**Hand-over after the visit to the national civil-protection agency**

The agency buys by tender for its fire and rescue brigades. It wants a four-rotor lifting drone with folding arms, to carry ropes, radios, medical boxes and cameras to places that no vehicle reaches. The framework is for 1,000 aircraft a year. Brigades lend each other spares, so any arm must fit any aircraft and be changed with hand tools.

**What it must do**
- Lift 15 kg. Hover with that load is rated at 5.4 kW from the battery.
- Fly at least 12 minutes with 15 kg, and at least 25 minutes with 10 kg.
- Measure 1,400 mm between diagonally opposite rotor axes, the size class that their pilots are licensed for.
- Survive a 3 g landing with its load on.
- Work in rain and dust to IP64, from -20 to +40 °C.

**What it must fit**
- The rescue van's bay: 800 x 800 mm and 750 mm high, with the aircraft standing on its own feet.
- Two carriers: no more than 14 kg without batteries.
- The brigades' own battery packs, one or two at a time: 14 cells, 58.8 V full and 51.8 V nominal, 30 Ah, 6 kg, 85 x 110 x 280 mm. Each gives 150 A steadily and 300 A for ten seconds.
- Their payload plates: 140 x 125 mm, up to 4 mm thick, with four M4 holes at 120 x 105 mm. Payloads hang up to 280 mm below and must clear the ground.

**How it is used**
One person in gloves takes it from the van and has it ready to fly within two minutes, without tools. It is often packed away wet.

**Our side**
We make light-alloy and plastic equipment. We have no composite lay-up and no winding line, so anything of that sort has to be bought in. Final assembly is by hand in a small team.

**Design reasoning**

**What the tender comes to in newtons**

1. **Two loadings govern.** I budget 12.5 kg for the aircraft. With one pack and 15 kg it takes off at 33.5 kg; with two packs and 10 kg, at 34.5 kg, or 8.6 kg a rotor. A 3 g landing puts 34.5 × 9.81 × 3 = 1,015 N on the legs. Two packs shift the balance 17 mm aft, so each rear leg, 65 mm behind the middle, takes 1,015 × 82 / 130 / 2 = 320 N. Packs and payload, 22 kg, press on their tray with 650 N.

**Lifting on 5.4 kW, yet fitting an 800 mm bay**

2. **Rotors of 688 mm.** For a given lift, power rises as the diameter falls: 560 mm would need 688/560 = 1.23 times as much, about 6.6 kW. Neighbouring axes are 990 mm apart, which leaves 302 mm between the discs. I expect 8.1 kg at 4,000 rpm for 2.5 N m, and 14.2 kg at 5,200 rpm for 4.5 N m. Hover at 33.5 kg then takes 2.6 N m × 426 rad/s × 4 = 4.4 kW at the shafts, or 5.4 kW from the battery at 82% drive efficiency.

3. **Blades that fold back along the arm.** With rigid propellers, even turned to their best angle, 28° off the arm, the folded aircraft would be 2 × (146 + 344 × cos 28°) = 900 mm wide. Each blade turns on a steel bush between two aluminium plates, and pins stop it at both ends.

4. **A bought frameless motor, 96 x 16 mm, driving directly.** It gives 2.8 N m continuously and 5.2 N m at peak. The worst hover is with two packs: their centres lie 50 mm aft, which moves the balance 12 × 50 / 34.5 = 17 mm. The rear rotors carry 3.5% more and need 2.75 N m. Two sealed 6000 bearings in a cast tower carry the shaft; its head takes the lift, so no press fit does.

5. **All four arms swing the same way, through 135°.** Straight arms make a 1.1 m square. If two arms folded toward each other along one side, their hinges would stand 475 mm apart and their 364 mm arms would cross. Arms folded downward would hang the pods about 100 mm above wet ground, beside the payload. Swung one way round, each arm has a side of the body to itself. The hinge stands 336 mm from the centre; closer in, the longer arm would run into the next hinge.

**A joint that opens by hand and carries full lift**

6. **A threaded sleeve over two half shells.** Full thrust, 139 N at 364 mm, bends the hinge with 51 N m. A latch would leave that to the pivot: over the 40 mm knuckle it is 1.3 kN, and 0.1 mm of wear becomes 0.9 mm at the rotor. Here the tube lies in a 60 mm cradle, and the sleeve's cone closes both shells on it. The thread has a 7 mm pitch, so about four and a half turns lock it; its lead angle of under 3° keeps it from backing off easily. Two disc springs press the pivot's bushes with 800 N, and that friction holds a folded arm. Stress and fatigue in the damp nylon shells have still to be worked out.

7. **Carbon outside the hinge, aluminium inside.** A bought 40 x 36 mm carbon tube weighs 146 g; the same tube in aluminium would weigh 257 g. The inner stub is 40 x 3 mm 6061-T6, held 83 mm deep in the body by two M5 bolts. Across the outer bolt hole it sees 139 N × 560 mm / 2,480 mm³ = 31 MPa.

**Heat, rain and the current path**

8. **A controller in each pod.** Four in the sealed body would leave an estimated 64 W with no air. Under its rotor, each leads 16 W through gap pads into a finned die-cast housing.

9. **A closed body that breathes.** The canopy sits on soft foam, since six small screws could not squeeze solid rubber. O-rings seal the stubs, slit bungs shut them at the open hinges, and a vent membrane serves the barometer. Rain can also run along an arm tube, so a 37.5 mm bung is squeezed into its 36 mm bore at the pod, beyond the leads' slack. Open motors with varnish alone would miss IP64: their stators are potted and their bearings sealed.

10. **Either pack can carry everything.** Hover takes 5,400 / 51.8 = 104 A, or 104 × (34.6 / 33.5)^1.5 = 109 A at the 13.6 kg worked out below, within one pack's 150 A. Each pack has a 180 A anti-spark plug at the tail and 6 AWG leads to a heavy-copper board. From there a twisted 12 AWG pair takes 27 A to each arm, with 60 mm of slack in the tubes for folding. Nothing but the packs' own protection boards and fuses yet stops a full pack from driving a heavy current into an emptier one beside it; a guard between them must be added.

**Landing with the load on**

11. **Splayed legs that also carry the tray.** Four 20 x 1.5 mm legs lean out 20°. At the socket's mouth, 320 N × 156 mm / 375 mm³ = 133 MPa, about half the yield of 6061-T6. The tray hangs on leg collars, each located by a dowel, so in a landing its load goes straight into the legs. Its 4 mm plate sees about 52 MPa on average across the slots. Each pack has its own bay, a strap round it and another over its rear face.

**Making 1,000 a year**
- Body, hinge halves, sleeves, blades and leg fittings: injection moulded in PA6-GF30. Seats that must fit are bored afterwards, and the sleeve's thread is turned.
- Canopy: moulded ASA. Lamp cap: moulded polycarbonate.
- Motor base and controller housing: die-cast A380. Motor clamp: sawn from its own extrusion.
- Shafts, bushes, bell cap and rim ring: turned. Hub plates: milled.
- Tray, hood, divider, saddles and controller cover: laser-cut sheet, bent where needed.
- Legs, braces, skids and stubs: sawn tube, drilled in jigs where they take screws.
- Deck: routed phenolic laminate.
- Collars, bungs, grommets and skid caps: compression-moulded EPDM. Flat gaskets and battery pad: cut from sheet. Circuit boards: FR4.
- Bought: carbon tubes, motor parts, bearings, avionics, connectors, seals and fasteners.

**Assembly and service**
1. Fit inserts, vent, distribution board and battery sockets to the body.
2. Bolt in the stubs with their hinge sockets, then both leg frames.
3. Build bells, motors, controllers and pods; balance each bell.
4. Bond and rivet the hinge leaf to the tube, slide on the sleeve, push in the tube's bung with the pod's leads through it, then key and clamp the pod.
5. Hang the arms, draw the leads through with their plugs on, and push in the stubs' bungs.
6. Fit deck, avionics and canopy, then the tray, whose tail covers the canopy's rear lower screw.
7. Fit hubs and paired blades, load the packs, and hover.

To change an arm, take off the packs, tray, canopy and deck, unplug its leads, pull the bung and undo the pivot bolt.

**Check against the tender**
- 1,400 mm between diagonal rotors: met.
- Bay: met; folded it measures about 690 x 675 mm and stands 651 mm high.
- 15 kg lift: missed with the reserve that the trade asks for, and meant for one pack only, since two would take 2.6 × 40.6 / 33.5 = 3.2 N m a rotor. In the two loadings above, hover needs at most 2.75 of 2.8 N m, but at the 13.6 kg worked out below it is 2.75 × 35.6 / 34.5 = 2.84 N m, over the rating. Full thrust is then only 1.6 times the heaviest weight. The trade asks for twice, which at 14 kg empty is 18 kg a rotor. With the 7% wider rotors named below, that takes 4.5 × 18 / 14.2 × 1.07 = 6.1 N m, and hover 2.75 × 36 / 34.5 × 1.07 = 3.1 N m: a stronger motor and controller must be found, and the hinge checked. Each arm would draw 104 × (72 / 33.5)^1.5 / 1.07 / 4 = 77 A, so its 60 A plug must give way to a larger one. With 15 kg, one pack would have to give 104 × (70 / 33.5)^1.5 = 314 A on the present blades, above its 300 A, and 314 / 1.07 = 294 A on the longer ones, which is thin and must be measured.
- 5.4 kW: missed with the present blades, at 5.4 × (34.6 / 33.5)^1.5 = 5.7 kW now and 5.8 kW at 14 kg empty; to be tested with the longer ones named below, where the estimate leaves no margin.
- Endurance: to be tested. Using 90% of the charge gives about 15 minutes with 15 kg on one pack, and 28 with 10 kg on two.
- 14 kg without packs: missed once the changes to come are on board. The budget of 12.5 kg is overrun: the drawn pieces come to about 13.2 kg and their leads to 0.4 kg, 13.6 kg in all. The 0.4 kg left goes to the stronger motors alone, 4 × 0.6 × (6.1 / 5.2 − 1) = 0.4 kg. What parachute, longer blades, stronger controllers, larger plugs, catches and pack guard weigh must come out of the frame.
- 3 g landing: to be tested. Legs and tray pass on paper, but each inner screw of a rear leg pulls with up to (320 × 163 − 230 × 19) / 34 / 2 = 700 N on its insert in nylon. At 13.6 kg empty the loads on the legs are 35.6 / 34.5 as large, or 3% more.
- IP64: to be tested. Body and controllers are sealed for it. Motors and hinges are open and drain, so the stators are potted, the bearings sealed and each arm tube shut by a bung at its pod end.
- Packed away wet: not met as drawn. The motor clamp is bare aluminium on carbon, which corrodes it when wet, and the hub, key and brace screws, the brace and collar nuts and the blades' stop pins are only blackened steel. The clamp needs an insulating coat, and these fasteners must be stainless or plated.
- -20 to +40 °C: to be tested, above all the controllers at full thrust.
- Packs and payload plate: met in size. Two packs take 2 × 85 + 2.5 = 172.5 mm of the hood's 174 mm. The tray's underside is 325 mm above the ground, which leaves 325 − 4 − 280 = 41 mm under plate and payload. Whether the brigades' packs have the QS10 plug drawn here must be asked of the agency.
- Two minutes without tools: no tools are needed; the time is to be tested in gloves.
- Arms exchangeable with hand tools: hand tools are enough, though tray, canopy and deck must come off, and the blades and the motor's turning direction must be right for that corner. That any arm fits any aircraft isn't shown: two separately moulded hinge halves share the sleeve's thread with 0.3 mm of play, so their tolerances must be worked out.
- Weaknesses: nothing senses an unlocked sleeve, only friction holds folded arms, and the aircraft cannot fly on three rotors. A catch must hold each locked sleeve, and a switch on it keep the motors from starting until it closes. A lost rotor calls for a parachute that opens by itself, and people must keep clear wherever the aircraft flies too low for it to open. Its weight has to fit the 14 kg, at which hover with 15 kg would take 5.4 × (35 / 33.5)^1.5 = 5.8 kW, so longer blades must widen the rotors by at least 7%, to 736 mm. Pull, bending and fatigue at the blades' nylon roots must be calculated before they are spun at full speed.

The model that follows doesn't have the changes still to come: longer blades, stronger motors and controllers, larger arm plugs, sleeve catches with their switches, a parachute, a guard between the packs, corrosion-proof clamps and fasteners, and a lighter frame. They must be settled before anyone flies it, and the sealing tested before delivery.

design.py (build123d, millimetres) builds the pieces and their assembly, and ends with product, the parts list, where each made piece names the folder of its shop programs. Part 1 of 4:

FILE: design.py
"""Folding-arm industrial quadcopter, 1,400 mm wheelbase."""

import functools
import math

from build123d import *


# ---------------------------------------------------------------- skeleton
WHEELBASE = 1400
ARM_Z = 534                      # arm axes above the floor
ARM_ANGLES = (-45, 45, 135, 225)
HINGE_R = 336                    # centre to the hinge, along the stub
PIVOT_Y = -28                    # the pivot stands beside the tube
FOLD = 135
ARM_LENGTH = WHEELBASE / 2 - HINGE_R
TUBE_D, TUBE_BORE = 40, 36
DRAFT, RIB_DRAFT, DIE_DRAFT = 1, 0.6, 2
CLEAR = {2.5: 2.9, 3: 3.4, 4: 4.5, 5: 5.5}                    # clearance holes
CLINCH_HOLE = 5.4                                             # M4 clinch nut
POINT = 0.6                                                   # a 118 degree drill's point, per mm of radius
PITCH = {2.5: 0.45, 3: 0.5, 4: 0.7, 5: 0.8}

# ---------------------------------------------------------------- body and canopy (z from the arm axes)
HALF_PLAN = [(61, -165), (143, -83), (143, -50), (128, 12), (143, 66), (143, 83), (61, 165)]
PLAN_R = 8
SOCKET_FACE = sum(HALF_PLAN[-1]) / math.sqrt(2)
BODY_WALL = 3
RIM_Z, NOSE_RIM_Z, NOSE_RAMP = 25.5, -3.5, (-160, -132)
FLOOR_TOP, FLOOR_UNDER = -5, -8                               # ribbed mid floor
SKIRT_Z, KEEL_Z = -28, -38
RIB_TIP, RIB_CHAMFER = 2, 35
RIBS = [(30, 70, 30, 170), (30, 143, 145, 28), (126, 47, 126, 83)]  # one quarter
CROSS_RIBS = [(-30, y, 30, y) for y in (-143, -108, 108, 143)] + [(60, 0, 145, 0), (-60, 0, -145, 0)]
GRILLE_PITCH, GRILLE_FROM = 8, 149
VENT_COUNT, VENT_PITCH, VENT_W, VENT_TOP = 6, 10.5, 5, -14
WELL_R, WELL_WALL = 72, 3.4                                   # central well for the power plugs
SOCKET_D, SOCKET_OUTSIDE, SOCKET_END, CABLE_WAY = 40.2, 47, 76.5, 30
STUB_START, STUB_BOLTS, STUB_BOSS, STUB_BORE = 77, (98, 140), 11, 34
STUB_BOLT_HOLE = 5.1                                          # close, so that the bolts clock the stub
LEG_BOSS, LEG_INSERT = 11.5, (4, 8, 5.6)                      # M4 x 8 heat-set insert and its hole
BREATHER_AT, BREATHER_HOLE, BREATHER = (0, -28), 12, (20, 0.3)   # the barometer's way to the outside air
RING_CORD, RING_SEAT_D, RING_SEAT_L = 2, 43.2, 3.8            # O-ring 40 x 2, squeezed 20%
CANOPY_SCREWS = [(128, -32), (126, 83)]
CANOPY_BOSS_Z, CANOPY_WALL, CANOPY_EDGE_R = 30, 2.5, 5
END_SCREWS, END_SCREW_HOLE = [(0, -153), (0, 153)], 4         # from below, they draw the canopy's nose and tail onto the gasket
END_POST_D, END_WELL_D, END_SEAT_Z = 11.4, 6.8, CANOPY_BOSS_Z - 2   # their heads lie in hollow posts of the body
END_BOSS_D, END_BOSS_TOP = 8, 55                              # the canopy's bosses, which end at its roof
WING_Z = 40
SCREW_SEAL, SCREW_SEAL_GAP = (3, 5.7, 0.6), 0.5               # under the heads of the canopy screws
#             y, crest, shoulder x, foot x
CANOPY_ROWS = [(-176, 37, 88, 116), (-130, 50, 86, 116), (-80, 60, 80, 115), (-20, 69, 72, 114), (40, 75, 67, 112), (70, 76, 66, 111), (95, 73, 65, 109), (130, 60, 62, 104), (176, 36, 58, 98)]
VALLEY_X, VALLEY, SHOULDER = 42, 0.89, 0.95                   # shares of the crest's height
GASKET_T, GASKET_GAP, GASKET_W = 2, 1.25, 3                   # sponge tape, squeezed 37%
DECK_T, DECK_HALF, DECK_CUT, DECK_ROUND = 2, (112, 128), 28, 6
DECK_WINDOWS, DECK_WINDOW = [(0, -46), (0, 46)], (60, 22)
DECK_SCREWS, DECK_BOLT_ROOM = [(x, y) for x in (-60, 60) for y in (-113, 113)], 12
COLLAR_D, COLLAR_BORE, COLLAR_L, COLLAR_FLUTES = 50, 38.8, 10, 48
POWER_CORES, POWER_D, SIGNAL_CORE, SIGNAL_D = [(5.5, -6), (-5.5, -6)], 4.2, (6, 4), 3   # (y, z) in the arm
TWIST_AT, TWIST_LAY = (-7.5, -6), 80                          # the supply pair in the stub
BUNG_D, BUNG_L, BUNG_X, BUNG_SLIT = 35.5, 8, -45, 1.2         # between the two rings of hinge screws
LEAD_GRIP = 0.9                                               # a rubber hole, as a share of its lead

# power distribution board and its plugs
PDB_HALF, PDB_CUT, PDB_T, PDB_Z = (56, 66), 28, 2, -27
PDB_SCREWS = [(48, 0), (-48, 0), (0, -58), (0, 61)]
ARM_PLUG_R, ARM_PLUG, ARM_POLES = 36, (16, 8, 16), 7.2        # XT60
ARM_PIN_R, ARM_PIN_HOLE, PDB_SCREW_HOLE = 24, 2.7, 3.2
ARM_TAB_AHEAD, ARM_TAB_SPAN, ARM_TAB_SLOT = 6, 13.5, (1.7, 0.6)   # the XT60PW's two anchor tabs
BATTERY_LEAD_D, BATTERY_PIN_HOLE, KEEL_HOLE = 8.5, 5.6, 9.5   # 6 AWG
BATTERY_PINS = [[(x + 7.5, 48), (x - 7.5, 48)] for x in (-15.5, 15.5)]   # plus, minus
LEAD_SEAL_T, LEAD_SEAL_RIM = 2, 9
MODULE_LEAD = (0, 32)

# battery sockets, under the tail with their mouths aft
BATTERY_PLUG, BATTERY_POLES, BATTERY_WAIST = (36, 17, 30), 18, 34   # QS10
SADDLES, SADDLE_L, SADDLE_REACH, SADDLE_EAR = [(-32, 143), (32, 143)], 14, 25.5, 5.5
SADDLE_CORNER = 6                                             # off the ears, to let a driver by to the canopy's tail screw
SOCKET_CAP_Z = -66

# avionics on the deck, with the compass in the nose, far from the battery leads: centre, size
TAPE_T = 1.5
MODULES = {"controller": ((0, 0), (72, 46, 18)), "power": ((-34, 84), (50, 34, 13)), "hub": ((34, 84), (50, 34, 13)),
           "radio": ((-74, 0), (44, 56, 16)), "satellite": ((0, -112), (50, 50, 15))}

# ---------------------------------------------------------------- hinge (x from the pivot's station, outward)
STUB_END = -9
STUB_LENGTH = HINGE_R + STUB_END - STUB_START
HINGE_START, HINGE_MOUTH, SHELL_END = -68, -6, 60
SHELL_R, SHELL_NOSE_R, SHELL_CONE = 23, 22, 10
SHELL_TIP_R, SHELL_LEAD = 20.7, 2.5                           # the lead-in that lifts the hanging sleeve
SHELL_SPLIT, SHELL_GAP, CRADLE_R = -6, 0.3, 20.15
HINGE_SCREWS, HINGE_PAD_R, HINGE_PLUG_X, HINGE_PLUG_D = (-56, -26), 24.5, -41, 14
FLANGE_X, FLANGE_Y, LUG_Z, LUG_INSIDE = (-1, 11), 29, 26, 20.3
LUG = [(10.5, 2), (1, 2), (-8, -7), (-23, -15), (-21, -33), (-8, -39), (3, -38), (10.5, -30)]
LUG_POCKETS = [[(-19.5, -17), (-9, -11.5), (-4, -22), (-6, -23.5)], [(-20, -20.5), (-7.5, -26.5), (-7.5, -28), (-19, -29)],
               [(-6.5, -9.5), (-1, -4), (1.5, -4), (0.5, -20.5), (-1.5, -21)], [(4, -4), (8.5, -4), (8.5, -24), (3, -21)]]
CLIP_SCREW_Z = 16
KNUCKLE_R, KNUCKLE_Z = 7, 20
BUSH_D, BUSH_BORE, BUSH_L, BUSH_FLANGE = 11, 5.1, LUG_Z - KNUCKLE_Z, (13, 0.8)
PIVOT_SPRING = (5.2, 15, 0.7, 0.8)                            # bore, outside, thickness, fitted height
RIVET_X, RIVET_HOLE, RIVET_HEAD, RIVET_R = (23, 38, 53), 3.3, (6, 0.8), 22.3   # 3.2 countersunk blind rivets
THREAD_PITCH, THREAD_R, THREAD_SPAN, THREAD_FLAT = 7, 25.2, (13, 46), 23.3
THREAD_ROOT_W, THREAD_FLANK, THREAD_PLAY = 2.4, 30, 0.3
SLEEVE_L, SLEEVE_R, SLEEVE_NOSE_R, SLEEVE_BORE_R = 65, 28, 24.5, 20.3
SLEEVE_THREAD_L, SLEEVE_FLUTES, SLEEVE_TURNS = 25, 32, 9.5
SLEEVE_KNURL, SLEEVE_KNURL_L, SLEEVE_LEAD = 72, 8, 1.5
SLEEVE_RESERVE = 4                                            # travel left when the cones meet: it closes the shell 0.4 a side
SLEEVE_LOCKED = FLANGE_X[1] + SLEEVE_RESERVE
KNUCKLE_END = FLANGE_X[1] + SHELL_GAP
SLEEVE_PARKED = SLEEVE_LOCKED + SLEEVE_TURNS * THREAD_PITCH
PLUG_FLANGE, PLUG_L, PLUG_BORE = 3, 20, 30

# ---------------------------------------------------------------- motor pod (x from the rotor axis, outward; z from the arm axis)
TUBE_END, TUBE_NOTCH, KEY_HOLE = 35, 21, 4.1
TUBE_BUNG_D, TUBE_BUNG_X = 37.5, -34                          # inward of the key screws
CLAMP_X, CLAMP_R, CLAMP_TOP, CLAMP_FLANGE = (-46, 52), 22.5, 22.5, (27, 3.5)
CLAMP_SLIT, PINCH_Y, PINCH_Z, PINCH_UNDER, PINCH_X, PINCH_CHAMFER = 2, 7, -27.5, -31, (-36, -7, 22), 4
FOOT_X, FOOT_Y, FOOT_Z, FOOT_CHAMFER = (-30, 31), 18, (-36, -32.5), 2.5
FOOT_NOTCHES, FOOT_NOTCH_D = [(x, side * (FOOT_Y + 0.5)) for x in (-13.5, 13.5) for side in (1, -1)], 8
POD_SCREWS = [(x, y) for x in (-23.5, 23.5) for y in (-23, 23)]
COVER_SCREWS, SCALLOP_D = [(-65, -23), (-65, 23)], 8
ACCESS_D, KEY_X, KEY_R, CAP_SCREW_X, SINK_D = 6.5, (-8, 10), 22.2, 41, 6.9
CABLE_X, CABLE_HOLE = 26, 20                                  # it passes the XT60 plug
COVER_T, SEAL_T, SEAL_GAP, SEAL_STOP_D = 1.5, 2, 1.25, 5.6     # sponge gasket, squeezed 37%
BOX_X, BOX_Y, BOX_WALL, BOX_TOP, BOX_DECK = (-84, 46), 30, 4, 44, 3
BOX_UNDER = CLAMP_TOP + COVER_T + SEAL_GAP
BOX_SKIRT_Z, BOX_SKIRT_T, FIN_COUNT, FIN_PITCH = 19.5, 1.5, 7, 2.4
HUMP_X, HUMP_Y, HUMP_TOP, HUMP_SLOPE, HUMP_LEAN = -47, 20, 56, 12, 4
ESC_X, ESC_Y, ESC_WING_Y, ESC_Z, ESC_T = (-79, 41), 18, 25, 27.5, 2
ESC_WINGS = [(-59.5, -29), (-18, 18)]                         # between the housing's bosses
FET_ROWS, FET_LANES, FET = (-42, -11.5), (-11, 0, 11), (8, 0.9)   # high side and low side; phases; case 8 x 8
SINK_W, THERMAL_PAD, THERMAL_GAP = 7, (31, 1), 0.7            # the housing's rib over each row, and its pad
ESC_SCREWS = [(x, y) for x in FET_ROWS for y in (-21.6, 21.6)] + [(36, -13.5), (36, 13.5)]
HOUSING_HOLE, ESC_HOLE = 11, 9                                # depths
BASE_SCREWS = [(x, y) for x in (-20, 20) for y in (-14, 14)]
PHASE_X, PHASE_HOLE, PHASE_D, LAMP_LEAD_D = -30, 10, 3, 1.3
PHASE_CORES = (2.6, (300, 180, 60))                           # radius and angles in their grommet
BONDED_SEAL_T = 1
PHASE_PADS, SUPPLY_PADS = [(PHASE_X, y) for y in FET_LANES], [(CABLE_X + 1, 4), (CABLE_X + 1, -4)]
SIGNAL_X, LAMP_LEAD_X, LAMP_POLES = CABLE_X - 5, CABLE_X + 6, 2.2
ESC_SCREW_HOLE, SUPPLY_HOLE = 2.7, 3
LAMP_R, LAMP_L, LAMP_WALL, LAMP_SPIGOT, LAMP_PLAY, LAMP_RIBS = 22.5, 17, 2, 16, 0.15, 12
LAMP_TAB, LAMP_FAIRING = (-6, 5, 9, -38), 12                  # from x, to x, half width, bottom; x where it meets the dome
LAMP_BOARD_D, LAMP_BOARD_X, LAMP_BOARD_T = 30, 3, 1.6
LAMP_INSERT_R = 19.5
LAMP_SCREWS, LAMP_SCREW_HOLE = [(0, 10.5), (0, -10.5)], 2.4

# motor: 96 x 16 stator, 36 slots, 40 poles
BASE_D, BASE_T, TOWER_D, TOWER_TOP, TOWER_LIP = 76, 4, 36, 77, 22
BEARING = (10, 26, 8)                                         # 6000
BEARING_Z = (49, 67)
BEARING_SEAT_D = 26.02                                        # the upper bearing is bonded, the lower slides on its spring
STATOR_D, STATOR_Z, STATOR_H, SLOTS, POLES = 96, 59.5, 16, 36, 40
MOTOR_D, YOKE_BORE, YOKE_Z, AIR_GAP = 104, 100.8, (56.5, 79), 0.4
RIM_RING_H, RIM_CHAMFER, SPIGOT_H, SPIGOT_BORE = 4, 1.5, 2, 98
SPIGOT_D, STATOR_SEAT_D = YOKE_BORE - 0.08, TOWER_D - 0.06   # bonded seats
BELL_TOP, BELL_BOSS_D, HUB_Z = 85.5, 40, 88.5
BELL_VENTS, BELL_VENT_D, BELL_VENT_R, BELL_NOTCHES = 8, 22, 34, 12
NOTCH_W, NOTCH_FROM, NOTCH_H = 8, 44, 2.5
RIM_LINES, RIM_LINE = (82, 83.2), (0.5, 0.3)                  # turned lines round the cap: heights; width, depth
BELL_BORE, SHAFT_HEAD, SHAFT_HOLE, POST_D = 11, (14, 2), 13, 8
JOURNAL_D, SHAFT_SEAT = BEARING[0] + 0.004, BELL_BORE + 0.03  # k5 in the bearings, pressed in the cap
RETAINER_T = 1.5

# propeller
HUB_BOLT_R, HUB_LOBE_R, HUB_DISC_R, HUB_FLANGE_T, HUB_SINK = 15.5, 5.5, 15, 6, 3
BLADE_PIVOT, HUB_HALF_W, HUB_PAD_FROM, HUB_PAD_Z = 32, 9, 18, 97
BLADE_BUSH_D, BLADE_BUSH_L, SHIM_T = 8, 10, 0.5
YOKE_PLATE_T, YOKE_BOSS_T, YOKE_BOSS_D, YOKE_RING_R, YOKE_SLOT = 4, 7, 15, 12, (11, 18, 5)
ROOT_R, ROOT_T, ROOT_NECK, ROOT_TIP = 9, 8.5, 9, 38
TOE_IN, STOP_PIN_D, STOP_PIN_L, STOP_PIN_AT = 2, 3, 18, 5.5
PIN_HOLE, PIN_SUNK, PIN_ROOM, BLADE_BOLT_HOLE = 3.1, 6, 2.3, 5.1   # the stop pins are shut in between two blind holes
#            station, leading edge, trailing edge, thickness, angle, arch
BLADE_ROWS = [(5, 6, 6, 4, 0, 0), (12, 7.4, 7.4, 4, 1, 0), (22, 12, 13, 4.2, 3, 0), (36, 19, 22, 4.4, 6, 0.8), (55, 22, 29, 4.4, 8, 2), (75, 21.5, 30, 4.3, 8, 2.4), (120, 19, 27.5, 3.9, 8, 2.3),
              (180, 16, 24, 3.3, 7.5, 2.1), (240, 13, 20.5, 2.7, 7, 1.8), (298, 10, 17, 2.1, 6.5, 1.4), (307, 8.5, 16, 1.9, 6, 1.2), (312, 4, 13, 1.6, 6, 0.6)]
BLADE_SHAPE = [(0.02, 0.3), (0.1, 0.7), (0.32, 1), (0.65, 0.68)]   # share of the chord, share of the thickness

# ---------------------------------------------------------------- landing gear (s along the leg, from the skid's axis)
TRACK, FOOT_D, SPLAY, LEG_Y = 578, 30, 20, 65
LEG_D, LEG_WALL, FITTING_D = 20, 1.5, 25
LEG_SPAN, LEG_BOLT_S, LEG_SOCKET_S = (12.5, 502), 482, 455
LEG_FLANGE_T, LEG_SCREW_X, LEG_SCREW_DY = 5, (92, 126), 18
LEG_BARREL_D, LEG_PAD, LEG_GUSSET_Y = 28, 14, (9, 13)
LEG_SHOULDER, LEG_CORE_D = 3, 21.5                            # the leg's stop, and the core above it
M4_WASHER, M5_WASHER = (4.3, 9, 0.8), (5.3, 10, 1)            # ISO 7089
SKID_L, FOOT_L, FOOT_END = 472, 52, 6
TEE_HALF, TEE_TOP, TEE_GAP, TEE_LEG_SCREW, TEE_SCREWS = 22, 33, 0.4, 25, [(-15, 0), (15, 0)]
TEE_PAD = 12.8
BRACE_S, BRACE_D, BRACE_TEE_H, BRACE_REACH, BRACE_END = 139, 16, 25, 31, 16
BRACE_EAR_X, BRACE_EAR_Y, BRACE_EAR_TOP, BRACE_SCREW_Y, BRACE_SCREW_Z = 4.5, (9.5, 21), 17.5, 16.5, 13.7

# ---------------------------------------------------------------- battery tray (z from the floor)
TRAY_Z, TRAY_T = 329, 4
TRAY_HALF = [(70, -112), (70, -102), (97, -102), (97, -89), (121, -83), (131, -76), (152, -76), (152, -52), (131, -50), (121, -31), (105, -18),
             (105, 18), (121, 31), (131, 50), (152, 52), (152, 76), (131, 76), (121, 83), (97, 89), (97, 128), (93, 136), (93, 202)]
TRAY_R, THUMB_X = 3, 145
WAIST_HOLES, WAIST_HOLE_D = [(-95, 20), (95, 20)], 3
TRAY_SLOTS, TRAY_SLOT = [(x, y) for x in (-31, 31) for y in (-70, -35, 0, 35, 70, 133)], (47, 13)
PAYLOAD_STUDS = [(x, y) for x in (-60, 60) for y in (-52.5, 52.5)]
STRAP_Y, TAIL_STRAP_X, STRAP_W, STRAP_T = 104, 60, 16, 1.2
STRAP_SLOT, HOOD_STRAP_Y = (22, 4), 82
HOOD_W, HOOD_H, HOOD_Y, HOOD_T, HOOD_FOOT = 177, 118, (-93, 90), 1.5, 16
HOOD_SLOTS = [(0, 93.5, 62), (-31, 65.5, 47), (31, 65.5, 47), (0, 38, 62), (-31, 12, 47), (31, 12, 47)]   # x, height, length
HOOD_SLOT_W, HOOD_HOLES, HOOD_HOLE_D = 13, [(-32, 108), (32, 108)], 2.5
HOOD_BEND, HOOD_RELIEF, HOOD_GAP, HOOD_NOTCH = 2, 2, 0.4, (142, 3.5)
HOOD_STUDS = [(x, y) for x in (-77.5, 77.5) for y in (-70, 70)]
PAD_W, PAD_Y, PAD_T = 140, (-112, 188), 3
BATTERY, BATTERY_Y, BATTERY_GAP = (85, 280, 110), -90, 2.5
DIVIDER_Y, DIVIDER_H, DIVIDER_FOOT, DIVIDER_STUDS = (-85, 75), 60, 17, [(10, -65), (10, 55)]
TRAY_CLAMP_H, TAB_T, TAB_W, TAB_END, CLAMP_EAR_Y, CLAMP_EAR_T, CLAMP_NUT_T = 18, 6, 15, 131, 15.5, 3.4, 6.5
CLAMP_PIN, CLAMP_PIN_Z = (3, 30), -4                          # a dowel through the leg carries each collar


# ================================================================ helpers
def tan(degrees):
    return math.tan(math.radians(degrees))


def polar(r, degrees):
    return r * math.cos(math.radians(degrees)), r * math.sin(math.radians(degrees))


def both_sides(half):
    """An outline from its half at x > 0."""
    return half + [(-x, y) for x, y in reversed(half)]


def outline(points, radius=0, inset=0):
    """A polygon with rounded corners, drawn in by inset."""
    turning = sum(a[0] * b[1] - a[1] * b[0] for a, b in zip(points, points[1:] + points[:1]))
    with BuildSketch() as sketch:
        Polygon(*(points if turning > 0 else points[::-1]), align=None)
        if radius:
            fillet(sketch.vertices(), radius)
        if inset:
            offset(amount=-inset, kind=Kind.INTERSECTION)
    return sketch.face()


def oblong(x0, x1, y0, y1, radius=0):
    return outline([(x0, y0), (x1, y0), (x1, y1), (x0, y1)], radius)


def octagon(half_x, half_y, cut):
    return both_sides([(half_x - cut, -half_y), (half_x, cut - half_y), (half_x, half_y - cut), (half_x - cut, half_y)])


def prism(face, z0, z1, draft=0, plane=Plane.XY):
    """The face at z0, carried to z1 and narrowing by the draft."""
    way = (0, 0, abs(z1 - z0))
    solid = Solid.extrude_taper(face, way, draft) if draft else Solid.extrude(face, way)
    return (solid if z1 > z0 else solid.mirror(Plane.XY)).moved(plane.location * Pos(0, 0, z0))


def rod(d, z0, z1, draft=0, at=(0, 0), plane=Plane.XY):
    """A round of diameter d at z0, carried to z1 and narrowing by the draft."""
    base = Plane((*at, z0), x_dir=(1, 0, 0), z_dir=(0, 0, z1 - z0))
    length = abs(z1 - z0)
    solid = Solid.make_cone(d / 2, d / 2 - length * tan(draft), length, base) if draft else Solid.make_cylinder(d / 2, length, base)
    return solid.moved(plane.location)


def block(x0, x1, y0, y1, z0, z1):
    return Solid.make_box(abs(x1 - x0), abs(y1 - y0), abs(z1 - z0), Plane((min(x0, x1), min(y0, y1), min(z0, z1))))


def turned(profile, plane=Plane.XY):
    """A profile of (radius, z), revolved about the plane's normal."""
    return Solid.revolve(Plane.XZ * outline(profile), 360, Axis.Z).moved(plane.location)


def blind_hole(d, z0, z1, at=(0, 0), plane=Plane.XY):
    """A drilled hole from z0 to z1, with the drill's point beyond."""
    point = math.copysign(POINT * d / 2, z1 - z0)
    return turned([(0, z0), (d / 2, z0), (d / 2, z1), (0, z1 + point)], Plane(plane.location * Pos(*at)))


def smooth(rows, at):
    """The row at this station, on curves through the given rows that never overshoot them."""
    rates = [[(v - u) / (b[0] - a[0]) for u, v in zip(a, b)] for a, b in zip(rows, rows[1:])]
    slopes = [rates[0], *([2 * p * q / (p + q) if p * q > 0 else 0 for p, q in zip(a, b)] for a, b in zip(rates, rates[1:])), rates[-1]]
    k = max(0, min(len(rows) - 2, sum(row[0] <= at for row in rows) - 1))
    step = rows[k + 1][0] - rows[k][0]
    t = (at - rows[k][0]) / step
    return [(1 + 2 * t) * (1 - t) ** 2 * a + t * (1 - t) ** 2 * step * p + t * t * (3 - 2 * t) * b + t * t * (t - 1) * step * q
            for a, b, p, q in zip(rows[k], rows[k + 1], slopes[k], slopes[k + 1])]


ALONG_X = Plane.YZ                                            # sketch (y, z), length along x
ALONG_Y = Plane((0, 0, 0), x_dir=(0, 0, 1), z_dir=(0, 1, 0))  # sketch (z, x), length along y


# ================================================================ body
PLAN = both_sides(HALF_PLAN)
WELL = [polar(WELL_R / math.cos(math.pi / 8), 22.5 + 45 * k) for k in range(8)]
FLOOR_MID = (FLOOR_TOP + FLOOR_UNDER) / 2
CANOPY_HOLES = [(side * x, y) for x, y in CANOPY_SCREWS for side in (1, -1)]
LEG_HOLES = [(sx * x, sy * (LEG_Y + dy)) for sx in (1, -1) for sy in (1, -1) for x in LEG_SCREW_X for dy in (-LEG_SCREW_DY, LEG_SCREW_DY)]
DECK_HOLES = [polar(r, angle) for angle in ARM_ANGLES for r in STUB_BOLTS]
SADDLE_HOLES = [(x + side * SADDLE_REACH, y) for x, y in SADDLES for side in (-1, 1)]


def under_rim(lift=0):
    """All that lies under the body's rim, which dips at the nose."""
    line = [(-260, NOSE_RIM_Z), (NOSE_RAMP[0], NOSE_RIM_Z), (NOSE_RAMP[1], RIM_Z), (260, RIM_Z)]
    return prism(outline([(y, z + lift) for y, z in line] + [(260, -120), (-260, -120)]), -260, 260, plane=ALONG_X)


def rib(x0, y0, x1, y1, top=RIM_Z):
    """A rib above and below the mid floor, thickest there."""
    tip, root = RIB_TIP / 2, RIB_TIP / 2 + (RIM_Z - FLOOR_MID) * tan(RIB_DRAFT)
    section = [(-tip, KEEL_Z), (tip, KEEL_Z), (root, FLOOR_MID)] + [(tip, top), (-tip, top)] * (top > FLOOR_MID) + [(-root, FLOOR_MID)]
    solid = prism(outline(section), 0, math.hypot(x1 - x0, y1 - y0), plane=ALONG_X)
    return solid.moved(Pos(x0, y0) * Rot(0, 0, math.degrees(math.atan2(y1 - y0, x1 - x0))))


def socket_bore(bored=True, reach=SOCKET_FACE + 5):
    """The stub's seat, bored to size after moulding, with the O-ring's step before it and the cable way behind it."""
    mouth = SOCKET_D / 2 if bored else SOCKET_D / 2 - 0.3
    end = mouth if bored else mouth - (SOCKET_FACE - SOCKET_END) * tan(RIB_DRAFT)
    ring, step = RING_SEAT_D / 2, SOCKET_FACE - RING_SEAT_L
    return turned([(0, WELL_R - 2), (CABLE_WAY / 2 - 0.2, WELL_R - 2), (CABLE_WAY / 2, SOCKET_END - POINT * (SOCKET_D - CABLE_WAY) / 2), (end, SOCKET_END - POINT * (SOCKET_D / 2 - end)),
                   (mouth, step), (ring - 0.02, step), (ring + 0.02, SOCKET_FACE - 1.2), (ring + 0.5, SOCKET_FACE), (ring + 0.5, reach), (0, reach)], ALONG_X)


@functools.cache
def body_casing():
    """The body before its sockets are cored."""
    with BuildPart() as frame:
        add([rib(sx * a, sy * b, sx * c, sy * d) for a, b, c, d in RIBS for sx in (1, -1) for sy in (1, -1)] + [rib(*line) for line in CROSS_RIBS])
        add([rib(sx * LEG_SCREW_X[0], -LEG_Y - LEG_SCREW_DY, sx * LEG_SCREW_X[0], LEG_Y + LEG_SCREW_DY) for sx in (1, -1)])
        add([rib(RIBS[0][0] * math.copysign(1, x), y, x, y, FLOOR_MID) for x, y in SADDLE_HOLES[::3]])
        with PolarLocations(0, 4, ARM_ANGLES[0]):
            add([rib(GRILLE_FROM, k * GRILLE_PITCH, SOCKET_FACE, k * GRILLE_PITCH, FLOOR_MID).cut(prism(outline([(GRILLE_FROM - 1, KEEL_Z - 1), (GRILLE_FROM + 1.5, KEEL_Z - 1), (GRILLE_FROM - 1, 0)]), -30, 30, plane=Plane.XZ)) for k in range(-2, 3)])
            add(rod(SOCKET_OUTSIDE, WELL_R, SOCKET_FACE, plane=ALONG_X))
            half = SOCKET_OUTSIDE / 2
            add(prism(outline([(-half - 0.3, FLOOR_MID), (half + 0.3, FLOOR_MID), (half - 0.1, 1), (0.1 - half, 1)]), WELL_R, SOCKET_FACE, plane=ALONG_X))
        inside = outline(PLAN, inset=BODY_WALL * 0.7)
        add(prism(inside, SKIRT_Z, RIM_Z).fuse(prism(inside, SKIRT_Z, KEEL_Z, RIB_CHAMFER)), mode=Mode.INTERSECT)
    with BuildPart() as body:
        add(prism(outline(PLAN, PLAN_R), RIM_Z, SKIRT_Z, DRAFT))
        add(prism(outline(PLAN, PLAN_R, BODY_WALL), RIM_Z, FLOOR_TOP, DRAFT), mode=Mode.SUBTRACT)
        add(prism(outline(PLAN, PLAN_R, BODY_WALL + 0.2), SKIRT_Z, FLOOR_UNDER, DRAFT), mode=Mode.SUBTRACT)
        with Locations((0, HALF_PLAN[0][1] + 2)), GridLocations(VENT_PITCH, 0, VENT_COUNT, 1):
            add(prism(oblong(-VENT_W / 2, VENT_W / 2, -5, 5), SKIRT_Z, VENT_TOP, DRAFT), mode=Mode.SUBTRACT)
        add(frame.part)
        add([prism(outline(WELL, inset=-WELL_WALL), FLOOR_MID, z, RIB_DRAFT) for z in (RIM_Z, KEEL_Z)])
        add(prism(outline(WELL, inset=-0.5), RIM_Z, KEEL_Z + BODY_WALL, RIB_DRAFT), mode=Mode.SUBTRACT)
        add(under_rim(), mode=Mode.INTERSECT)
        # bosses: stub bolts, canopy and deck screws, leg sockets, saddles, distribution board
        add([rod(STUB_BOSS + 0.5, 0, z, RIB_DRAFT, at) for at in DECK_HOLES for z in (RIM_Z, -RIM_Z)])
        tops = [(CANOPY_HOLES, CANOPY_BOSS_Z, FLOOR_TOP + 4), (DECK_SCREWS, RIM_Z, FLOOR_TOP), (SADDLE_HOLES, KEEL_Z, FLOOR_UNDER)]
        add([rod(8.6, FLOOR_MID, z, RIB_DRAFT, at) for holes, z, _ in tops for at in holes])
        add([rod(LEG_BOSS, FLOOR_MID, KEEL_Z, RIB_DRAFT, at) for at in LEG_HOLES])
        add([rod(8.3, KEEL_Z + 1, PDB_Z, DRAFT, at) for at in PDB_SCREWS])
        for at in END_SCREWS:
            add(rod(END_POST_D, FLOOR_MID, CANOPY_BOSS_Z, RIB_DRAFT, at))
            add([rod(END_WELL_D, END_SEAT_Z, FLOOR_UNDER, -RIB_DRAFT, at), rod(END_SCREW_HOLE, END_SEAT_Z, CANOPY_BOSS_Z, at=at)], mode=Mode.SUBTRACT)
        for holes, z, floor in tops:  # for M3 inserts
            up = math.copysign(1, z - floor)
            add([core for at in holes for core in (rod(4, z, z - 6 * up, at=at), rod(3.8, z - 5 * up, floor, RIB_DRAFT, at))], mode=Mode.SUBTRACT)
        _, deep, seat = LEG_INSERT
        for x, y in LEG_HOLES:
            under_socket = abs(abs(x) - abs(y)) < SOCKET_OUTSIDE / 2
            add([rod(seat, KEEL_Z, KEEL_Z + deep + 1, at=(x, y)), rod(seat - 0.2, KEEL_Z + deep, -SOCKET_OUTSIDE / 2 if under_socket else FLOOR_UNDER, RIB_DRAFT, (x, y))], mode=Mode.SUBTRACT)
        add([rod(4, PDB_Z, PDB_Z - 8, at=at) for at in PDB_SCREWS], mode=Mode.SUBTRACT)
        for holes, d in ((sum(BATTERY_PINS, []), KEEL_HOLE), ([BREATHER_AT], BREATHER_HOLE)):
            add([rod(d, KEEL_Z, KEEL_Z + BODY_WALL, -DRAFT, at) for at in holes], mode=Mode.SUBTRACT)
    return body.part


def make_body(bored=True):
    with BuildPart() as body:
        add(body_casing())
        with PolarLocations(0, 4, ARM_ANGLES[0]):
            add(socket_bore(bored), mode=Mode.SUBTRACT)
        add([rod(STUB_BOLT_HOLE if bored else STUB_BOLT_HOLE - 0.6, -RIM_Z, RIM_Z, at=at) for at in DECK_HOLES], mode=Mode.SUBTRACT)
    return body.part


def canopy_height(x, y):
    """A crest, two valleys and two shoulders, which fall to the flat wings."""
    _, crest, shoulder, foot = smooth(CANOPY_ROWS, y)
    across = [(-VALLEY_X, VALLEY), (0, 1), (VALLEY_X, VALLEY), (shoulder, SHOULDER), ((shoulder + 2 * foot) / 3 - 2, 0.52), (foot, 0.04), (foot + 14, 0), (170, 0)]
    return WING_Z + (crest - WING_Z) * smooth(across, abs(x))[1]


@functools.cache
def canopy_form(wall=0):
    """The canopy's outer body, or with a wall the room inside it."""
    def height(x, y):
        slopes = (canopy_height(x + 2, y) - canopy_height(x - 2, y)) / 4, (canopy_height(x, y + 2) - canopy_height(x, y - 2)) / 4
        return canopy_height(x, y) - wall * math.hypot(1, *slopes)
    sections, low = [], NOSE_RIM_Z - 10
    for y in range(-176, 177, 22):
        points = [Vector(x, y, height(x, y)) for x in range(-154, 155, 7)]
        corners = [points[-1], Vector(154, y, low), Vector(-154, y, low), points[0]]
        sections.append(Wire([Edge.make_spline(points, parameters=list(range(len(points)))), *(Edge.make_line(a, b) for a, b in zip(corners, corners[1:]))]))
    start = NOSE_RIM_Z - 5
    with BuildPart() as form:
        add(Solid.make_loft(sections))
        add(prism(outline(PLAN, PLAN_R, wall - (RIM_Z - start) * tan(DRAFT)), start, 90, DRAFT), mode=Mode.INTERSECT)
        fillet(form.faces().sort_by(lambda f: f.center().Z)[-1].edges(), CANOPY_EDGE_R - wall)
    return form.part


def make_canopy():
    with BuildPart() as canopy:
        add(canopy_form())
        add(canopy_form(CANOPY_WALL), mode=Mode.SUBTRACT)
        add(under_rim(GASKET_GAP), mode=Mode.SUBTRACT)
        for at in CANOPY_HOLES[:2]:  # front screws lie deep in wells
            add(rod(10.6, WING_Z - 1, CANOPY_BOSS_Z, DRAFT, at))
            add(rod(6.6, WING_Z + 3, CANOPY_BOSS_Z + 2, DRAFT, at), mode=Mode.SUBTRACT)
        for at in CANOPY_HOLES[2:]:  # rear screws stand on pads
            add([rod(8, WING_Z - 1, CANOPY_BOSS_Z, DRAFT, at), rod(8, WING_Z - 1, WING_Z + 0.5, DRAFT, at)])
        add([rod(CLEAR[3], CANOPY_BOSS_Z, WING_Z + 1, at=at) for at in CANOPY_HOLES], mode=Mode.SUBTRACT)
        for at in END_SCREWS:  # bosses for M3 inserts, cored up to the roof
            boss = rod(END_BOSS_D, CANOPY_BOSS_Z, END_BOSS_TOP, -RIB_DRAFT, at)
            cores = rod(4, CANOPY_BOSS_Z, CANOPY_BOSS_Z + 6, at=at), rod(3.8, CANOPY_BOSS_Z + 5, END_BOSS_TOP, RIB_DRAFT, at)
            add(boss.cut(*cores) & canopy_form(CANOPY_WALL))
    return canopy.part


def make_canopy_gasket():
    """Sponge tape, stuck round the rim: six small screws could not squeeze solid rubber."""
    with BuildPart() as gasket:
        add(prism(outline(PLAN, PLAN_R), NOSE_RIM_Z - 1, RIM_Z + GASKET_T + 1))
        add(prism(outline(PLAN, PLAN_R, GASKET_W), NOSE_RIM_Z - 2, RIM_Z + GASKET_T + 2), mode=Mode.SUBTRACT)
        add(under_rim(GASKET_T), mode=Mode.INTERSECT)
        add(under_rim(), mode=Mode.SUBTRACT)
    return gasket.part


def make_socket_gasket():
    """It lies under the body and closes round the four leads of the battery sockets."""
    leads = sum(BATTERY_PINS, [])
    x, y = max(leads)
    with BuildPart() as gasket:
        with BuildSketch():
            add(oblong(-x - LEAD_SEAL_RIM, x + LEAD_SEAL_RIM, y - LEAD_SEAL_RIM, y + LEAD_SEAL_RIM, 3))
            with Locations(*leads):
                Circle(LEAD_GRIP * BATTERY_LEAD_D / 2, mode=Mode.SUBTRACT)
        extrude(amount=LEAD_SEAL_T)
    return gasket.part


def make_socket_saddle():
    """A bent strap in a battery socket's waist, so that the body takes the plug's push and pull; z from the keel."""
    half, deep, end = BATTERY_WAIST / 2 + 0.05, BATTERY_PLUG[1], SADDLE_REACH + SADDLE_EAR
    inner = [(x, z) for side in (1, -1) for x, z in ((side * half, -deep), (side * (half + HOOD_T), -HOOD_T))]
    with BuildPart() as saddle:
        with BuildSketch(Plane.XZ) as hat:
            add(outline(both_sides([(half + HOOD_T, -deep - HOOD_T), (half + HOOD_T, -HOOD_T), (end, -HOOD_T), (end, 0)])))
            add(oblong(-half, half, -deep, 1), mode=Mode.SUBTRACT)
            fillet([v for v in hat.vertices() if min(math.dist((v.X, v.Y), at) for at in inner) < 0.01], HOOD_BEND)
            fillet([v for v in hat.vertices() if abs(v.X) < end - 1 and (v.Y > -0.01 or v.Y < 0.01 - deep - HOOD_T)], HOOD_BEND + HOOD_T)
        extrude(amount=SADDLE_L / 2, both=True)
        chamfer([edge for edge in saddle.edges().filter_by(Axis.Z) if abs(edge.center().X) > end - 0.01], SADDLE_CORNER)
        add([rod(CLEAR[3], -HOOD_T, 0, at=(side * SADDLE_REACH, 0)) for side in (1, -1)], mode=Mode.SUBTRACT)
    return saddle.part


def make_deck():
    with BuildPart() as deck:
        with BuildSketch():
            add(outline(octagon(*DECK_HALF, DECK_CUT), DECK_ROUND))
            with Locations(*DECK_WINDOWS):
                SlotOverall(*DECK_WINDOW, mode=Mode.SUBTRACT)
            for holes, d in ((DECK_HOLES, DECK_BOLT_ROOM), (DECK_SCREWS, CLEAR[3])):
                with Locations(*holes):
                    Circle(d / 2, mode=Mode.SUBTRACT)
        extrude(amount=DECK_T)
    return deck.part


def make_collar():
    """The fluted rubber ring round a stub, where it leaves the body; it shuts the O-ring in."""
    r = COLLAR_D / 2
    with BuildPart() as collar:
        add(turned([(COLLAR_BORE / 2, 0), (r, 0), (r - 0.2, COLLAR_L - 1.5), (r - 1.7, COLLAR_L), (COLLAR_BORE / 2, COLLAR_L)]))
        with PolarLocations(r, COLLAR_FLUTES):
            add(rod(1.6, COLLAR_L, 2), mode=Mode.SUBTRACT)
    return collar.part


def make_cable_bung(outside=BUNG_D):
    """It shuts a stub against the rain that an open hinge lets in. The leads go in sideways through slits, which close as it is pushed home."""
    r = outside / 2
    with BuildPart() as bung:
        add(turned([(0, 0), (r - 1.2, 0), (r, 1.5), (r, BUNG_L), (r - 3.5, BUNG_L), (r - 4, BUNG_L / 2), (0, BUNG_L / 2)]))
        for (x, y), d in [*((at, POWER_D) for at in POWER_CORES), (SIGNAL_CORE, SIGNAL_D)]:
            slit = block(math.hypot(x, y), BUNG_D, -BUNG_SLIT / 2, BUNG_SLIT / 2, 0, BUNG_L).rotate(Axis.Z, math.degrees(math.atan2(y, x)))
            add([rod(LEAD_GRIP * d, 0, BUNG_L, at=(x, y)), slit], mode=Mode.SUBTRACT)
    return bung.part


def make_tube_bung():
    """Its larger brother in the arm tube, at the pod's end, beyond the slack of the leads."""
    return make_cable_bung(TUBE_BUNG_D)


def make_stub():
    with BuildPart() as stub:
        add(rod(TUBE_D, 0, STUB_LENGTH, plane=ALONG_X))
        add(rod(STUB_BORE, 0, STUB_LENGTH, plane=ALONG_X), mode=Mode.SUBTRACT)
        add([rod(STUB_BOLT_HOLE, -TUBE_D, TUBE_D, at=(r - STUB_START, 0)) for r in STUB_BOLTS], mode=Mode.SUBTRACT)
        for x in HINGE_SCREWS:  # M3, four ways
            x += HINGE_R - STUB_START
            add([rod(3, -TUBE_D, TUBE_D, at=(x, 0)), rod(3, -TUBE_D, TUBE_D, at=(0, x), plane=ALONG_Y)], mode=Mode.SUBTRACT)
    return stub.part


ARM_PINS = [[tuple(Vector(ARM_PIN_R, side * ARM_POLES / 2).rotate(Axis.Z, angle))[:2] for side in (1, -1)] for angle in ARM_ANGLES]   # plus, minus


def make_distribution_board():
    with BuildPart() as board:
        with BuildSketch():
            add(outline(octagon(*PDB_HALF, PDB_CUT)))
            for holes, d in ((PDB_SCREWS, PDB_SCREW_HOLE), (sum(ARM_PINS, []), ARM_PIN_HOLE), (sum(BATTERY_PINS, []), BATTERY_PIN_HOLE)):
                with Locations(*holes):
                    Circle(d / 2, mode=Mode.SUBTRACT)
            with PolarLocations(ARM_PIN_R + ARM_TAB_AHEAD, 4, ARM_ANGLES[0]), GridLocations(0, ARM_TAB_SPAN, 1, 2):
                SlotOverall(*ARM_TAB_SLOT, mode=Mode.SUBTRACT)
        extrude(amount=PDB_T)
    return board.part


# ================================================================ hinge and arm
def helical_groove(r_in, r_out, width_in, width_out, x0, turns):
    """One solid a turn of a right-hand groove about x; at x0 its middle lies toward +y."""
    section = Plane.XZ * outline([(r_in, -width_in / 2), (r_out, -width_out / 2), (r_out, width_out / 2), (r_in, width_in / 2)])
    turn = Solid.sweep(section, Wire([Edge.make_helix(THREAD_PITCH, THREAD_PITCH, (r_in + r_out) / 2)]), is_frenet=True)
    return [turn.moved(ALONG_X.location * Pos(0, 0, x0 + k * THREAD_PITCH)) for k in range(turns)]


@functools.cache
def threaded_shell():
    """The round shell with its coarse thread and nose cone, of which each hinge half takes a part."""
    start, end = THREAD_SPAN
    depth = THREAD_R + 0.3 - SHELL_R
    with BuildPart() as thread:
        add(turned([(0, start), (SHELL_R, start), (THREAD_R, start + 1.5), (THREAD_R, end - 1.5), (SHELL_R, end), (0, end)], ALONG_X))
        for groove in helical_groove(SHELL_R - 0.05, THREAD_R + 0.25, THREAD_ROOT_W, THREAD_ROOT_W + 2 * depth * tan(THREAD_FLANK), SLEEVE_LOCKED - THREAD_PITCH, 7):
            add(groove.rotate(Axis.X, 180).moved(Pos(THREAD_PITCH / 2, 0, 0)), mode=Mode.SUBTRACT)
        fall = 30 * tan(2)  # flats at the parting let the thread leave the mould
        add(prism(outline([(30, fall - THREAD_FLAT), (30, THREAD_FLAT - fall), (0, THREAD_FLAT), (-30, THREAD_FLAT - fall), (-30, fall - THREAD_FLAT), (0, -THREAD_FLAT)]), 0, SHELL_END, plane=ALONG_X), mode=Mode.INTERSECT)
    with BuildPart() as shell:
        nose = [(SHELL_R, SHELL_END - SHELL_CONE), (SHELL_NOSE_R + (SHELL_R - SHELL_NOSE_R) * SHELL_LEAD / SHELL_CONE, SHELL_END - SHELL_LEAD), (SHELL_TIP_R, SHELL_END), (CRADLE_R - 1, SHELL_END + 0.4)]
        add(turned([(0, FLANGE_X[0]), (SHELL_R, FLANGE_X[0]), *nose, (0, SHELL_END + 0.4)], ALONG_X).rotate(Axis.X, 45))
        add(thread.part)
    return shell.part


def hinge_bore(bored=True, reach=HINGE_START - 1):
    """The stub's seat, bored to size after moulding, and the cable way through its shoulder."""
    mouth = SOCKET_D / 2 if bored else SOCKET_D / 2 - 0.3
    end = mouth if bored else mouth - (STUB_END - HINGE_START) * tan(RIB_DRAFT)
    way = STUB_BORE / 2 - 0.5
    shoulder = [(r, STUB_END + POINT * (SOCKET_D / 2 - r)) for r in (end, way)]
    return turned([(0, reach), (mouth, reach), (mouth, HINGE_START), *shoulder, (way - 0.1, HINGE_MOUTH + 0.5), (0, HINGE_MOUTH + 0.5)], ALONG_X)


def lug(side):
    return prism(outline(LUG), side * (LUG_INSIDE - 1), side * LUG_Z, DRAFT)

def make_hinge_socket(bored=True):
    """The inner half: a socket on the stub, a flange, two lugs, and a threaded cradle that is open toward the fold."""
    x0, x1 = FLANGE_X
    stop = [Vector(x, -KNUCKLE_R).rotate(Axis.Z, -FOLD) + Vector(0, PIVOT_Y) for x in (1.5, x1)]
    with BuildPart() as hinge:
        add(threaded_shell())
        add(block(x1 - 1, SHELL_END + 1, SHELL_SPLIT, -30, -30, 30), mode=Mode.SUBTRACT)
        add(turned([(0, HINGE_START), (SHELL_R + 0.8, HINGE_START), (SHELL_R + 0.6, HINGE_START + 3), (SHELL_R, HINGE_START + 4), (SHELL_R, x0), (0, x0)], ALONG_X).rotate(Axis.X, 45))
        add(prism(outline([(x0, 0), (x1, 0), (x1 - FLANGE_Y * tan(DRAFT), FLANGE_Y), (x0 + FLANGE_Y * tan(DRAFT), FLANGE_Y)]), -LUG_Z, LUG_Z))
        for side in (1, -1):
            add(lug(side))
            add([prism(outline(pocket), side * LUG_Z, side * (LUG_Z - 2.6)) for pocket in LUG_POCKETS], mode=Mode.SUBTRACT)
            add([rod(7, side * (SHELL_R - 2), side * HINGE_PAD_R, at=(x, 0)) for x in HINGE_SCREWS])
            add(rod(HINGE_PLUG_D, side * (SHELL_R - 2), side * (SHELL_R + 1.6), DIE_DRAFT, (HINGE_PLUG_X, 0)))
            for z0, z1 in ((1.2, CLIP_SCREW_Z - 3.5), (CLIP_SCREW_Z + 3.5, LUG_Z - 2.2)):  # pockets in the flange
                pocket = prism(oblong(side * z0, side * z1, x0 + 2.6, x1 - 2.6), FLANGE_Y, 3, RIB_DRAFT, ALONG_Y)
                add(pocket.cut(rod(2 * SHELL_R + 0.4, x0, x1, plane=ALONG_X)), mode=Mode.SUBTRACT)
            add(rod(2.3, FLANGE_Y, FLANGE_Y - 11, RIB_DRAFT, (side * CLIP_SCREW_Z, (x0 + x1) / 2), ALONG_Y), mode=Mode.SUBTRACT)
        opening = 45 * tan(RIB_DRAFT)
        mouth = prism(outline([(HINGE_MOUTH + opening, 45), (HINGE_MOUTH - opening, -45), (SHELL_END + 1, -45), (SHELL_END + 1, 45)]), -LUG_Z, LUG_Z)
        add(mouth & rod(2 * CRADLE_R, STUB_END, SHELL_END + 2, plane=ALONG_X).rotate(Axis.X, 180), mode=Mode.SUBTRACT)
        add(mouth & prism(outline([(0, -CRADLE_R), (0, CRADLE_R), (-45, CRADLE_R + opening), (-45, -CRADLE_R - opening)]), STUB_END, SHELL_END + 2, plane=ALONG_X), mode=Mode.SUBTRACT)
        add(prism(outline([(-10, -LUG_INSIDE), (-10, LUG_INSIDE), (-45, CRADLE_R + opening), (-45, -CRADLE_R - opening)]), -30, HINGE_MOUTH, plane=ALONG_X).cut(rod(2 * SHELL_R, -31, 0, plane=ALONG_X)), mode=Mode.SUBTRACT)
        add([rod(7, side * (SHELL_R - 2), side * HINGE_PAD_R, at=(0, x), plane=ALONG_Y) for x in HINGE_SCREWS for side in (1, -1)])
        for z in (-11, 0, 11):  # three ribs between the lugs stop the fold
            web = prism(outline([(-22, -15), (-20, -31), (stop[1].X, stop[1].Y), (stop[0].X, stop[0].Y), (HINGE_MOUTH - 0.3, -15)]), z - 2.5, z + 2.5)
            add(web & prism(outline([(-14, z - 2.2), (-14, z + 2.2), (-32, z + 1.9), (-32, z - 1.9)]), -30, 0, plane=ALONG_X))
        add(hinge_bore(bored), mode=Mode.SUBTRACT)
        add(rod(BUSH_D, -LUG_Z, LUG_Z, at=(0, PIVOT_Y)), mode=Mode.SUBTRACT)
        for x in HINGE_SCREWS:
            add([rod(CLEAR[3], -LUG_Z, LUG_Z, at=(x, 0)), rod(CLEAR[3], -LUG_Z, LUG_Z, at=(0, x), plane=ALONG_Y)], mode=Mode.SUBTRACT)
    return hinge.part


def make_hinge_leaf():
    """The outer half: the rest of the threaded shell, with the knuckle. It is bonded on the arm tube; three rivets clock it and keep the bond out of peel."""
    split_y, x1 = SHELL_SPLIT - SHELL_GAP, FLANGE_X[1]
    with BuildSketch() as knuckle:
        with Locations((0, PIVOT_Y)):
            Circle(KNUCKLE_R)
        add(oblong(0, x1, PIVOT_Y - KNUCKLE_R, split_y))
    with BuildPart() as leaf:
        add(threaded_shell())
        add([block(-2, SHELL_END + 1, split_y, 30, -30, 30), block(-2, 0.3, -30, 0, -30, 30)], mode=Mode.SUBTRACT)
        add([prism(knuckle.face(), 0, side * KNUCKLE_Z, RIB_DRAFT) for side in (1, -1)])
        for side in (1, -1):
            add(block(-2, KNUCKLE_END, -30, 0, side * KNUCKLE_Z, side * 30), mode=Mode.SUBTRACT)
            pocket = prism(outline([(2.6, -13), (8.4, -13), (8.4, -32.4), (5.6, -32.4), (5.6, -24), (2.6, -22)]), side * KNUCKLE_Z, side * 1.5, RIB_DRAFT)
            add(pocket.cut(rod(2 * SHELL_R, 0, x1, plane=ALONG_X)), mode=Mode.SUBTRACT)
        add(rod(TUBE_D + 0.2, 0, SHELL_END + 1, plane=ALONG_X), mode=Mode.SUBTRACT)
        head, sunk = RIVET_HEAD
        seat = [(0, 0), (RIVET_HOLE / 2, 0), (RIVET_HOLE / 2, RIVET_R - sunk), (head / 2, RIVET_R), (head / 2 + 0.2, THREAD_R + 1), (0, THREAD_R + 1)]
        add([turned(seat, Plane((x, 0, 0), z_dir=(0, -1, 0))) for x in RIVET_X], mode=Mode.SUBTRACT)
        mouths = [(3.1, -KNUCKLE_Z), (2.6, 0.5 - KNUCKLE_Z), (2.6, KNUCKLE_Z - 0.5), (3.1, KNUCKLE_Z)]
        add(turned([(0, -KNUCKLE_Z), *mouths, (0, KNUCKLE_Z)], Plane((0, PIVOT_Y, 0))), mode=Mode.SUBTRACT)
    return leaf.part


SLEEVE_GROOVE_W = THREAD_PITCH - THREAD_ROOT_W - 2 * (THREAD_R - SHELL_R + 0.05) * tan(THREAD_FLANK) + 2 * THREAD_PLAY


def sleeve_bore():
    """(radius, x) of the turned bore: thread, relief, and the cone that closes the shell on the tube."""
    minor, major = SHELL_R + THREAD_PLAY, THREAD_R + THREAD_PLAY
    cone = SHELL_END - SHELL_CONE - SLEEVE_LOCKED
    return [(minor + SLEEVE_LEAD, 0), (minor, SLEEVE_LEAD / tan(30)), (minor, SLEEVE_THREAD_L), (major, SLEEVE_THREAD_L), (major, cone), (SHELL_R, cone), (SHELL_NOSE_R, cone + SHELL_CONE)]


def make_lock_sleeve(threaded=True):
    cone_end = SHELL_END - SLEEVE_LOCKED
    nose = [(SHELL_NOSE_R - 0.2, cone_end + 7), (SLEEVE_BORE_R + 0.1, cone_end + 10), (SLEEVE_BORE_R, SLEEVE_L), (SLEEVE_NOSE_R - 0.8, SLEEVE_L), (SLEEVE_NOSE_R, SLEEVE_L - 0.8),
            (SLEEVE_NOSE_R + 0.2, SLEEVE_L - 8), (SLEEVE_R - 0.5, 44), (SLEEVE_R, 0)]
    bore = sleeve_bore() if threaded else [(SHELL_R - 0.1, 0), (SHELL_NOSE_R, cone_end)]
    with BuildPart() as sleeve:
        add(turned(bore + nose))
        with PolarLocations(0, SLEEVE_FLUTES):
            add(rod(3, 54, 4, RIB_DRAFT, (SLEEVE_R + 0.1, 0)), mode=Mode.SUBTRACT)
        with PolarLocations(0, SLEEVE_KNURL):
            add(rod(1.4, SLEEVE_L + 1, SLEEVE_L - SLEEVE_KNURL_L + 0.5, RIB_DRAFT, (SLEEVE_NOSE_R + 0.25, 0)), mode=Mode.SUBTRACT)
        if threaded:
            depth = THREAD_R - SHELL_R + 0.3
            for groove in helical_groove(SHELL_R, THREAD_R + THREAD_PLAY - 0.02, SLEEVE_GROOVE_W + 2 * depth * tan(THREAD_FLANK), SLEEVE_GROOVE_W, -THREAD_PITCH / 2, 5):
                add(groove.moved(ALONG_X.location.inverse()), mode=Mode.SUBTRACT)
    return sleeve.part


def bush_profile():
    seat = BUSH_D / 2 + 0.04
    return [(seat - 0.3, -BUSH_L), (seat, 0.6 - BUSH_L), (seat, 0), (BUSH_FLANGE[0] / 2, 0)]


def make_hinge_bush():
    """Knurled and pressed into a lug; two disc springs on the pivot bolt keep its end on the knuckle with 800 N, and that drag of 2 N m holds the folded arm."""
    with BuildPart() as bush:
        add(turned([(BUSH_BORE / 2, -BUSH_L), *bush_profile(), (BUSH_FLANGE[0] / 2, BUSH_FLANGE[1]), (BUSH_BORE / 2, BUSH_FLANGE[1])]))
    return bush.part


def make_tube_plug():
    """It stiffens the tube's end and keeps the cables off the carbon edge."""
    r, bore = TUBE_BORE / 2 - 0.05, PLUG_BORE / 2
    with BuildPart() as plug:
        add(turned([(bore + 1, -PLUG_FLANGE), (TUBE_D / 2 - 1, -PLUG_FLANGE), (TUBE_D / 2 - 0.1, 1 - PLUG_FLANGE), (TUBE_D / 2 - 0.1, 0), (r, 0), (r - 0.2, PLUG_L - 0.6), (r - 0.8, PLUG_L), (bore + 0.3, PLUG_L), (bore, 1 - PLUG_FLANGE)]))
    return plug.part


def make_arm_tube():
    """Drilled in one jig for the leaf's rivets and the pod's key screws, which sets the rotor's axis along the pivot's; the notch lets the leads up into the pod."""
    end = ARM_LENGTH + TUBE_END
    with BuildPart() as tube:
        add(rod(TUBE_D, 0, end, plane=ALONG_X))
        add(rod(TUBE_BORE, 0, end, plane=ALONG_X), mode=Mode.SUBTRACT)
        add([rod(RIVET_HOLE, -TUBE_D, TUBE_D, at=(0, x), plane=ALONG_Y) for x in RIVET_X], mode=Mode.SUBTRACT)
        add([rod(KEY_HOLE, -TUBE_D, TUBE_D, at=(0, ARM_LENGTH + x), plane=ALONG_Y) for x in KEY_X], mode=Mode.SUBTRACT)
        with BuildSketch():
            SlotCenterPoint((end, 0), (ARM_LENGTH + CABLE_X, 0), TUBE_NOTCH)
        extrude(amount=TUBE_D, mode=Mode.SUBTRACT)
    return tube.part


# ================================================================ motor pod
HOUSING_SCREWS = POD_SCREWS + COVER_SCREWS
CEILING, ESC_TOP = BOX_TOP - BOX_DECK, ESC_Z + ESC_T
SINK_Z = ESC_TOP + FET[1] + THERMAL_GAP


def clamp_section(slit=True):
    """The extruded section (y, z): slit ring, top flange, two pinch lugs and a foot under one of them."""
    half, thick = CLAMP_FLANGE
    with BuildSketch() as section:
        Circle(CLAMP_R)
        add(outline(both_sides([(17, 14), (19.5, CLAMP_TOP - thick), (half, CLAMP_TOP - thick), (half, CLAMP_TOP)])))
        add(oblong(-PINCH_Y, PINCH_Y, PINCH_UNDER, -CLAMP_R + 3))
        add(oblong(2 - PINCH_Y, -CLAMP_SLIT / 2, FOOT_Z[1], PINCH_UNDER))
        add(oblong(-FOOT_Y, FOOT_Y, *FOOT_Z))
        Circle(TUBE_D / 2 + 0.05, mode=Mode.SUBTRACT)
        if slit:
            add(oblong(-CLAMP_SLIT / 2, CLAMP_SLIT / 2, PINCH_UNDER, 0), mode=Mode.SUBTRACT)
    return section.face()
